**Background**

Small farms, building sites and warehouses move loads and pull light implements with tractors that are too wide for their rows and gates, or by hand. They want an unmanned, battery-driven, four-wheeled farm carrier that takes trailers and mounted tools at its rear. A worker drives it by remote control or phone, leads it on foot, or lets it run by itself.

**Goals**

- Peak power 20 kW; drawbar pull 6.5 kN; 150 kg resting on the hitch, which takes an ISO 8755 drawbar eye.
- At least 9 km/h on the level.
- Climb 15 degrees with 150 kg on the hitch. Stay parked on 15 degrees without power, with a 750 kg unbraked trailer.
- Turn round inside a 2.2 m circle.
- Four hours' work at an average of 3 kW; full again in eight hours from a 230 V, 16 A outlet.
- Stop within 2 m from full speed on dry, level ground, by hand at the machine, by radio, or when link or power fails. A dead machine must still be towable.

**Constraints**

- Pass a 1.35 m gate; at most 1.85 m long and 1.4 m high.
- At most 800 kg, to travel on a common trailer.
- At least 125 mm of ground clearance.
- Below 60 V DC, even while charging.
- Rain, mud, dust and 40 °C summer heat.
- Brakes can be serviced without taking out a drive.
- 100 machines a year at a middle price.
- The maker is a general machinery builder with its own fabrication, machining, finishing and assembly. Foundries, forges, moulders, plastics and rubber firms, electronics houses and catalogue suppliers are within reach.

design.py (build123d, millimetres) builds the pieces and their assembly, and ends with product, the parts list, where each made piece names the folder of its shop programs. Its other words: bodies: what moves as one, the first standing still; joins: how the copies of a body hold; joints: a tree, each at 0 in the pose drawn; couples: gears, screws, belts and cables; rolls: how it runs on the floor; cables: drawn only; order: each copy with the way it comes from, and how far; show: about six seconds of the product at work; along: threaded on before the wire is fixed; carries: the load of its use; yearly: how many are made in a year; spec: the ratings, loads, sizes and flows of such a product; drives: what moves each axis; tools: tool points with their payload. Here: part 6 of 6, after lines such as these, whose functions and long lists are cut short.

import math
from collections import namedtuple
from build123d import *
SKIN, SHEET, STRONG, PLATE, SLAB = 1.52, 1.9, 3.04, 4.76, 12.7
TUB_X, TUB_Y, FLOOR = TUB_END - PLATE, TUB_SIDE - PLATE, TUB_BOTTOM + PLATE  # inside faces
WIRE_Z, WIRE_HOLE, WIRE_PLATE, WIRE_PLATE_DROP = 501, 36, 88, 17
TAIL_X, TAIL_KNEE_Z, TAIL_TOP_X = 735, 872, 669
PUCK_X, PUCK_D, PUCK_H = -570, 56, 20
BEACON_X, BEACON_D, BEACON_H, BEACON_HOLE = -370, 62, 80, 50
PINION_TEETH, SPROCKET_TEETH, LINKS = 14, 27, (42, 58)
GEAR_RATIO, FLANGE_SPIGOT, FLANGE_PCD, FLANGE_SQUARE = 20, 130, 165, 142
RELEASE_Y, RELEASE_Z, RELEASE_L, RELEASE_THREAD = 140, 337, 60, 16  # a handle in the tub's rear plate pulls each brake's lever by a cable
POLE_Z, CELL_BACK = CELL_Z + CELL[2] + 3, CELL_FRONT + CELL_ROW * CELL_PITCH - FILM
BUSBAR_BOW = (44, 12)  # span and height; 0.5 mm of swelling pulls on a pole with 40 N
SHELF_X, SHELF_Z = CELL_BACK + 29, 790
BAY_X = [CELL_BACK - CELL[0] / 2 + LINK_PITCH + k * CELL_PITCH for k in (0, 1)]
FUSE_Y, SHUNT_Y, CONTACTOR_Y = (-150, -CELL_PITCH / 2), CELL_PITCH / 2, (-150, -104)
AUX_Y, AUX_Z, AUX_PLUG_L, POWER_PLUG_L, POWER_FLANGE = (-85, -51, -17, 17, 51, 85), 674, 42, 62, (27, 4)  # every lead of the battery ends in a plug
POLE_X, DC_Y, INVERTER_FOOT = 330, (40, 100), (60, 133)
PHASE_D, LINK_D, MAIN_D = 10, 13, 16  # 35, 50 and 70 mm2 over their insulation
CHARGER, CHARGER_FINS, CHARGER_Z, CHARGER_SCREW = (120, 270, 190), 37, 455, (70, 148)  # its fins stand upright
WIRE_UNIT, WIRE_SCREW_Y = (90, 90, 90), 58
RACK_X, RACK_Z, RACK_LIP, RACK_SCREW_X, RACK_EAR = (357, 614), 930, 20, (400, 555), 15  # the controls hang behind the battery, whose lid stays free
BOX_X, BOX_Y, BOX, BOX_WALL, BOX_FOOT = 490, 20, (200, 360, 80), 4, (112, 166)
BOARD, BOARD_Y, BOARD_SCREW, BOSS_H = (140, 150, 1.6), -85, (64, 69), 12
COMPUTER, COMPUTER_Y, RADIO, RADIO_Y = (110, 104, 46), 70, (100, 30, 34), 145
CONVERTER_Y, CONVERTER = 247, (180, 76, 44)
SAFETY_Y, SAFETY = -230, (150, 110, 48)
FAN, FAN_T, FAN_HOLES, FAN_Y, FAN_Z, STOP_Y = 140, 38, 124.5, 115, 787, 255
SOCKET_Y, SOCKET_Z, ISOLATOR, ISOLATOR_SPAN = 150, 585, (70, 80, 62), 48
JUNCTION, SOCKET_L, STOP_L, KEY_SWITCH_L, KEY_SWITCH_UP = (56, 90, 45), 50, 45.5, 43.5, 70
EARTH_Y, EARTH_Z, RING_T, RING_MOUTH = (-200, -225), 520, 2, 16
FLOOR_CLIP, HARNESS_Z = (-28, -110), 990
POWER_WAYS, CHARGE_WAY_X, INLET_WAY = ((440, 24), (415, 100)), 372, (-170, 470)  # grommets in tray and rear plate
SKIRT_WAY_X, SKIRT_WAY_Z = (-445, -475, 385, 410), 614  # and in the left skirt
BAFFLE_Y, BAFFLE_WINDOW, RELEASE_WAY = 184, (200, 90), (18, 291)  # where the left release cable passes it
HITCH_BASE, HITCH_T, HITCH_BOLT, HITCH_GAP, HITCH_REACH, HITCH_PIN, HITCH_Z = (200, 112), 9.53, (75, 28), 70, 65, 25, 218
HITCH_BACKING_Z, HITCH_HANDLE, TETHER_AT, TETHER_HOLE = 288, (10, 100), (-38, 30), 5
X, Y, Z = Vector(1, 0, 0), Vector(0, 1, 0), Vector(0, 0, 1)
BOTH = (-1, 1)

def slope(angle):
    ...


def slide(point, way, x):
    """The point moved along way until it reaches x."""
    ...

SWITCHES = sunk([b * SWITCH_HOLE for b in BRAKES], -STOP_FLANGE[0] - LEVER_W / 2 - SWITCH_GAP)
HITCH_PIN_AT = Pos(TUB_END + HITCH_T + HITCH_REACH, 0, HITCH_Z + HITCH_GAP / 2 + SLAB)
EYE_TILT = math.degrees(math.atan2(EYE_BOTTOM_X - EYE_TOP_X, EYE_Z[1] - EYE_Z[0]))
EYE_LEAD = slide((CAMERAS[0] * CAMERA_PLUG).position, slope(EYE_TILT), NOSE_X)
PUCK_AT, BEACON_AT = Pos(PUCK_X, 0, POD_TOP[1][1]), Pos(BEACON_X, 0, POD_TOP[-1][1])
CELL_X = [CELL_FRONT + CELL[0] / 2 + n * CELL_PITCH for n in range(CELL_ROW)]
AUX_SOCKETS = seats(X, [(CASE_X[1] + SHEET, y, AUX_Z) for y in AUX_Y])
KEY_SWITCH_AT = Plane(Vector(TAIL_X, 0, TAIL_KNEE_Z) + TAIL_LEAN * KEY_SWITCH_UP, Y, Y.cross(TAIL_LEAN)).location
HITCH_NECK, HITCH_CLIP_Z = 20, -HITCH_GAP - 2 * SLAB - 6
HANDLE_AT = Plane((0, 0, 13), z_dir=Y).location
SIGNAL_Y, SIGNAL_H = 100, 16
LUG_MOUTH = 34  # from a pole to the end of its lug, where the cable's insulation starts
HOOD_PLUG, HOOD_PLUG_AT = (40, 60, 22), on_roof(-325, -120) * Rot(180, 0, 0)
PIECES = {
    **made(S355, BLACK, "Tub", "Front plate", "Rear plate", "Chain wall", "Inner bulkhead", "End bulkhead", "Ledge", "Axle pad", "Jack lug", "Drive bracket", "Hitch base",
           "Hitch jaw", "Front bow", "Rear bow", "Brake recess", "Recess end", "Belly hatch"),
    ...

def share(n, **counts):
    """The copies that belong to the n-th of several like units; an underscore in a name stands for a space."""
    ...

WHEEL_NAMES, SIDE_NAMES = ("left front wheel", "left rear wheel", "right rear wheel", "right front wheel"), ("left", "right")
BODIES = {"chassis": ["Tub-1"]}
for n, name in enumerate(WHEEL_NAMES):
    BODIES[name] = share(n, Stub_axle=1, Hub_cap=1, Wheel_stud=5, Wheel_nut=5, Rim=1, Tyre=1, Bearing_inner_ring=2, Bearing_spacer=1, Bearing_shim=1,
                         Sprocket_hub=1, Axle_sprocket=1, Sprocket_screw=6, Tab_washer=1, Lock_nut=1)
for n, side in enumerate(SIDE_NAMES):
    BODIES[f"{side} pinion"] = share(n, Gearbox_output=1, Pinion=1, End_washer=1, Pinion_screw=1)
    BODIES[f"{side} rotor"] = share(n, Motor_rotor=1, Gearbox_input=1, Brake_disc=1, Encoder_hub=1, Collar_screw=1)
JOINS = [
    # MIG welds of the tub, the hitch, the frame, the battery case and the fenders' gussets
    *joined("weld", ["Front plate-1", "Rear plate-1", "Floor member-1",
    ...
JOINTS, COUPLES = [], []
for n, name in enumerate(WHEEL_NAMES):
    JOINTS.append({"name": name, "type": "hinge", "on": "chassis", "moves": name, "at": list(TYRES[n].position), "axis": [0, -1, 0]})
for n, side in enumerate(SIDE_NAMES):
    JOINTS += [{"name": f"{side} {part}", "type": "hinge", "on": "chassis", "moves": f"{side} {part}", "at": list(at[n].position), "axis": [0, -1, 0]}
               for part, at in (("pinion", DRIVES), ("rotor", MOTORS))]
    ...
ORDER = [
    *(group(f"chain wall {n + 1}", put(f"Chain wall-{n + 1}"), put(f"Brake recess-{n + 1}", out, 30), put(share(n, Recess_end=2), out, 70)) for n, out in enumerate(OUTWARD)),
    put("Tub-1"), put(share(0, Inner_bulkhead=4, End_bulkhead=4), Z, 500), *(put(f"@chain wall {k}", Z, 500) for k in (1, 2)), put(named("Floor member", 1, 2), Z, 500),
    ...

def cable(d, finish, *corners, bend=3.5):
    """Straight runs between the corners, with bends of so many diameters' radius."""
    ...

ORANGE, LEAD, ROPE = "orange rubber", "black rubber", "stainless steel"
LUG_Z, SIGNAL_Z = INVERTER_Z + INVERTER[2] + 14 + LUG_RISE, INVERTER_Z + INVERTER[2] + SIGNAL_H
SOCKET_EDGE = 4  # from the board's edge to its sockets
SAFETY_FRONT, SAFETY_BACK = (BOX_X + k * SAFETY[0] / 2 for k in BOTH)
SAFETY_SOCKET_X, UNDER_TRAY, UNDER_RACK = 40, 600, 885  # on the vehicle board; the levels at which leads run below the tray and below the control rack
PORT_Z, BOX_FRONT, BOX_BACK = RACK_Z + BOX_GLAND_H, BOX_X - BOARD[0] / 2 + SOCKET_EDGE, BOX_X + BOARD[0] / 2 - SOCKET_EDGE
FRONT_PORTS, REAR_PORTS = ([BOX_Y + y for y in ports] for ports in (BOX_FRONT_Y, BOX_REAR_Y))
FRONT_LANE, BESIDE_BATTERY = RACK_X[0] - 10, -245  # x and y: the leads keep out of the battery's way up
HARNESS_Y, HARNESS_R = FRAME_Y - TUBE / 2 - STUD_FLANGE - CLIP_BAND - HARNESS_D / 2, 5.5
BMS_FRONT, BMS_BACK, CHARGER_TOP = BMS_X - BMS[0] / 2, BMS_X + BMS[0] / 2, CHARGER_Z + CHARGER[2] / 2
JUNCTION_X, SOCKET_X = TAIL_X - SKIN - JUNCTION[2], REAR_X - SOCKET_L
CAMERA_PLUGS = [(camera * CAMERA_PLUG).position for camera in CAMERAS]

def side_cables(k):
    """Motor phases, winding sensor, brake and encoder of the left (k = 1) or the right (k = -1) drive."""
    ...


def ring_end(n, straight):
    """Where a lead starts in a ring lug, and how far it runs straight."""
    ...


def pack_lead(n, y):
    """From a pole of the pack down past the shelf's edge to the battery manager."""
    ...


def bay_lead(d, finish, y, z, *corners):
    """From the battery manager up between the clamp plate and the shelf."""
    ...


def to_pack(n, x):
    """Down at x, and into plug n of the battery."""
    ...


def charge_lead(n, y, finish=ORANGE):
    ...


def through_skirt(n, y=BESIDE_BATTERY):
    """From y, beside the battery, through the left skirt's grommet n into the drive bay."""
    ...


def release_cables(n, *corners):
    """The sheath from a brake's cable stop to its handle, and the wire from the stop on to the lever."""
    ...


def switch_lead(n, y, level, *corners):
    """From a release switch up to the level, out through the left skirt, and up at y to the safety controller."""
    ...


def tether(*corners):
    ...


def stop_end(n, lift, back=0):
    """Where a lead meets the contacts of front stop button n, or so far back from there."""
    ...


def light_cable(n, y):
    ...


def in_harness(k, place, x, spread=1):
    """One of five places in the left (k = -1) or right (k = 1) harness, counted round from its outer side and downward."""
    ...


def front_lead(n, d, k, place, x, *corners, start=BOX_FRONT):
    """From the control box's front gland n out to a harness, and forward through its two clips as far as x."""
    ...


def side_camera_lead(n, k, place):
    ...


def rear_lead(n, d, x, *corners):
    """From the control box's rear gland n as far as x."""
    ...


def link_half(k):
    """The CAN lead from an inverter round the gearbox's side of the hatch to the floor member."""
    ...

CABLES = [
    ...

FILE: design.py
    *(cable(LINK_D, ORANGE, (POLE_X - LUG_MOUTH, y, LUG_Z), (270, y, LUG_Z), (150, y, z), (-150, -y, z), (-270, -y, LUG_Z), (LUG_MOUTH - POLE_X, -y, LUG_Z))
      for y, z in zip(DC_Y, (LUG_Z - 16, LUG_Z + 6))),
    *side_cables(1), *side_cables(-1),
    *release_cables(0, (60, *RELEASE_WAY), (220, *RELEASE_WAY), (290, RELEASE_WAY[0], 310), (500, -RELEASE_Y, RELEASE_Z)), *release_cables(1, (300, RELEASE_Y, RELEASE_Z)),
    switch_lead(0, BESIDE_BATTERY, SKIRT_WAY_Z, (60, SWITCHES[0].position.Y, SKIRT_WAY_Z), (300, -150, SKIRT_WAY_Z)),
    switch_lead(1, BESIDE_BATTERY - 17, 570, (SKIRT_WAY_X[3], -150, 570)),
    cable(8, LEAD, *link_half(1), *link_half(-1)[::-1]),
    front_lead(0, 6, -1, 1, -520, (-520, -135, 1000), (-400, -135, 1000), (-335, -135, 1080),
               (HOOD_PLUG_AT * Pos(-10, 15, HOOD_PLUG[2])).position),  # this loop and the antenna's let the hood be lifted and unplugged
    front_lead(1, 6, -1, 2, SKIRT_WAY_X[0], *through_skirt(0), (-405, SIGNAL_Y, 380), (-405, SIGNAL_Y, SIGNAL_Z)),
    front_lead(2, 5, -1, 3, SKIRT_WAY_X[1], *through_skirt(1), (SKIRT_WAY_X[1], -20, WIRE_Z), (WIRE_UNIT[2] - TUB_X, -20, WIRE_Z)),
    side_camera_lead(3, -1, 4), side_camera_lead(5, 1, 0),
    front_lead(4, 4, 1, 3, -690, slide(EYE_LEAD, slope(EYE_TILT), -720), CAMERA_PLUGS[0], start=BOX_X - COMPUTER[0] / 2),
    front_lead(6, 5, 1, 2, -650, (-650, 145, 1000), (PUCK_X, 0, 1000), PUCK_AT.position - Z * 5, start=BOX_X - RADIO[0] / 2),
    cable(3, LEAD, *((x, -278, PORT_Z + 12) for x in (SAFETY_FRONT, SAFETY_FRONT - 20)), in_harness(-1, 0, RACK_X[0]), in_harness(-1, 0, -660), (-660, -200, 1005),
          *((PUCK_X + 4.2, y, 1005) for y in (-100, 0)), PUCK_AT.position + Vector(4.2, 0, -5), bend=5),  # 868 MHz aerial
    rear_lead(0, 8, 656, (656, -21, PORT_Z), (656, -21, FAN_Z), (JUNCTION_X, -21, FAN_Z)),
    rear_lead(1, 8, 641, (641, -55, UNDER_RACK), (380, AUX_Y[0], UNDER_RACK), *to_pack(0, 380)),
    rear_lead(2, 7, 646, (646, CONVERTER_Y - 22, PORT_Z), (BOX_X + CONVERTER[0] / 2, CONVERTER_Y - 22, PORT_Z)),
    cable(6, LEAD, (BOX_X + SAFETY_SOCKET_X, BOX_Y + BOARD_Y + BOARD[1] / 2 - 2 * SOCKET_EDGE, PORT_Z), (BOX_X + SAFETY_SOCKET_X, REAR_PORTS[3], PORT_Z), (634, REAR_PORTS[3], PORT_Z),
          (634, REAR_PORTS[3], 1000), (634, SAFETY_Y + 35, 1000), (634, SAFETY_Y + 35, PORT_Z), (SAFETY_BACK, SAFETY_Y + 35, PORT_Z)),
    cable(7, ORANGE, (BOX_X + CONVERTER[0] / 2, CONVERTER_Y + 22, PORT_Z), *((640, CONVERTER_Y + 22, z) for z in (PORT_Z, UNDER_RACK - 7)), (380, AUX_Y[1], UNDER_RACK - 7), *to_pack(1, 380)),
    charge_lead(2, AUX_Y[2]), charge_lead(3, -3), charge_lead(4, 62, LEAD),
    cable(5, LEAD, *((KEY_SWITCH_AT * Pos(0, 0, -SKIN - KEY_SWITCH_L - k)).position for k in (0, 25)), (600, 0, UNDER_RACK + 5), (375, AUX_Y[5], UNDER_RACK + 5), *to_pack(5, 375)),
    *(cable(d, finish, (socket * Pos(0, 0, -8)).position, (BMS_BACK, y, AUX_Z))
      for socket, y, (d, finish) in zip(AUX_SOCKETS, AUX_Y, ((8, LEAD), (7, ORANGE), (8, ORANGE), (8, ORANGE), (8, LEAD), (5, LEAD)))),  # inside the battery
    pack_lead(0, -60), pack_lead(1, 86),
    cable(4.8, "green rubber", *ring_end(2, 42), (690, -156, SOCKET_Z - 7), (SOCKET_X, -156, SOCKET_Z - 7)),
    cable(4.8, "green rubber", *ring_end(3, 56), (690, EARTH_Y[1], SOCKET_Z + 7), (690, -158, SOCKET_Z + 7), (SOCKET_X, -158, SOCKET_Z + 7)),
    cable(9, "blue rubber", (560, -CHARGER[1] / 2, INLET_WAY[1]), (560, *INLET_WAY), (670, *INLET_WAY), (670, -SOCKET_Y, SOCKET_Z), (SOCKET_X, -SOCKET_Y, SOCKET_Z)),
    cable(4, LEAD, *((x, 10 - SOCKET_Y, SOCKET_Z) for x in (SOCKET_X, 700)), (700, 10 - SOCKET_Y, 640), (700, SAFETY_Y + 10, 640),
          *((630, SAFETY_Y + 10, z) for z in (780, PORT_Z)), (SAFETY_BACK, SAFETY_Y + 10, PORT_Z)),  # the inlet's switch
    bay_lead(5, "grey rubber", -14, POLE_Z + 33, (CELL_X[0], 0, POLE_Z + 33), (CELL_X[0], 0, POLE_Z + BUSBAR_BOW[1] + STRONG)),  # cell voltages and thermistors
    bay_lead(4, LEAD, 12, SHELF_Z + 30, (BAY_X[1], 12, SHELF_Z + 30), (BAY_X[1], CONTACTOR_Y[1] + 17, SHELF_Z + 30)),  # contactor coil and mirror contact
    bay_lead(4, LEAD, 72, SHELF_Z + 20, (sum(BAY_X) / 2, 72, SHELF_Z + 20), (sum(BAY_X) / 2, SHUNT_Y + 16, SHELF_Z + 20)),  # the shunt's sense pair
    cable(5, LEAD, *((BOX_X, BOX_Y + y, PORT_Z) for y in (BOARD_Y + BOARD[1] / 2 - SOCKET_EDGE, COMPUTER_Y - COMPUTER[1] / 2))),
    cable(4, LEAD, *((BOX_X, BOX_Y + y, PORT_Z) for y in (COMPUTER_Y + COMPUTER[1] / 2, RADIO_Y - RADIO[1] / 2))),
    *(cable(4, LEAD, (TAIL_X - 15, k * JUNCTION[0] / 2, FAN_Z), (TAIL_X - 15, k * (FAN_Y - FAN / 2), FAN_Z)) for k in BOTH),
    cable(5, LEAD, (SAFETY_BACK, -STOP_Y, PORT_Z), (640, -STOP_Y, PORT_Z), (640, -STOP_Y, FAN_Z), (TAIL_X - SKIN - STOP_L, -STOP_Y, FAN_Z)),
    cable(5, LEAD, (SAFETY_BACK, SAFETY_Y - 45, PORT_Z), *((665, SAFETY_Y - 45, z) for z in (PORT_Z, 1012)), *((665, STOP_Y, z) for z in (1012, FAN_Z)), (TAIL_X - SKIN - STOP_L, STOP_Y, FAN_Z)),
    cable(7, LEAD, (720, 10, FAN_Z - JUNCTION[1] / 2), (720, 10, 705), (670, SOCKET_Y, 680), (670, SOCKET_Y, SOCKET_Z), (SOCKET_X, SOCKET_Y, SOCKET_Z)),
    cable(4, LEAD, (HOOD_PLUG_AT * Pos(-10, -18, HOOD_PLUG[2])).position, (-337, -102, 1105), (BEACON_X, 0, 1105), BEACON_AT.position - Z * 5),
    light_cable(0, 18), light_cable(1, -18),
    cable(4, LEAD, *((x, -268, PORT_Z + 17) for x in (SAFETY_FRONT, SAFETY_FRONT - 25)), *((x, -HARNESS_Y - 0.7, HARNESS_Z + 0.7) for x in (RACK_X[0] - 5, -620)),
          stop_end(0, 8, 40), stop_end(0, 8)),  # to the front stop buttons, in the middle of the left harness
    cable(4, LEAD, stop_end(0, -8), stop_end(0, -8, 30), stop_end(1, -8, 30), stop_end(1, -8)),  # and on from the left one to the right
    tether((*TETHER_AT, -SLAB), (*TETHER_AT, 65), (0, 90, 65), *((0, y, HANDLE_AT.position.Z) for y in (90, 40))),
    tether((*TETHER_AT, -HITCH_GAP - SLAB), (*TETHER_AT, HITCH_CLIP_Z - 22), (9.6, 33, HITCH_CLIP_Z - 22), (9.6, 33, HITCH_CLIP_Z + 4)),
]

REDUCTION = GEAR_RATIO * SPROCKET_TEETH / PINION_TEETH
product = {
    "name": "Four-wheeled electric farm carrier",
    "yearly": 100,
    "pieces": PIECES,
    "bodies": BODIES,
    "joins": JOINS,
    "joints": JOINTS,
    "couples": COUPLES,
    # 16 N m rated and 32 N m peak at 3000 rpm, through 38.6:1 at 90 %. The two wheels of a side share what is listed for the front one
    "drives": [{"joint": f"{side} front wheel", "by": share(n, Motor_stator=1, Motor_rotor=1), "rated": round(16 * 0.9 * REDUCTION), "peak": round(32 * 0.9 * REDUCTION),
                "speed": 3000 * 6 / REDUCTION, "brake": True} for n, side in enumerate(SIDE_NAMES)],
    "rolls": {"along": [-1, 0, 0], "wheels": [[name, f"Tyre-{n + 1}"] for n, name in enumerate(WHEEL_NAMES)]},
    "tools": [{"on": "Hitch jaw-2", "at": [HITCH_PIN_AT.position.X, 0, HITCH_Z], "payload_kg": 150}],
    "carries": [{"on": ["Hitch jaw-2"], "newtons": 1500}],
    "cables": CABLES,
    "order": ORDER,
    "show": [{"light": True, "seconds": 0.5}, {"move": {"roll": 1200}, "seconds": 3}, {"move": {"roll": 0}, "seconds": 2.5}],
    "spec": {"grams": 610000, "size": [1640, 1184, 1255], "volts": 51.2, "watts": 20000,
             "loads": [{"on": "Hitch pin-1", "newtons": 6500, "way": [1, 0, 0]}]},
}
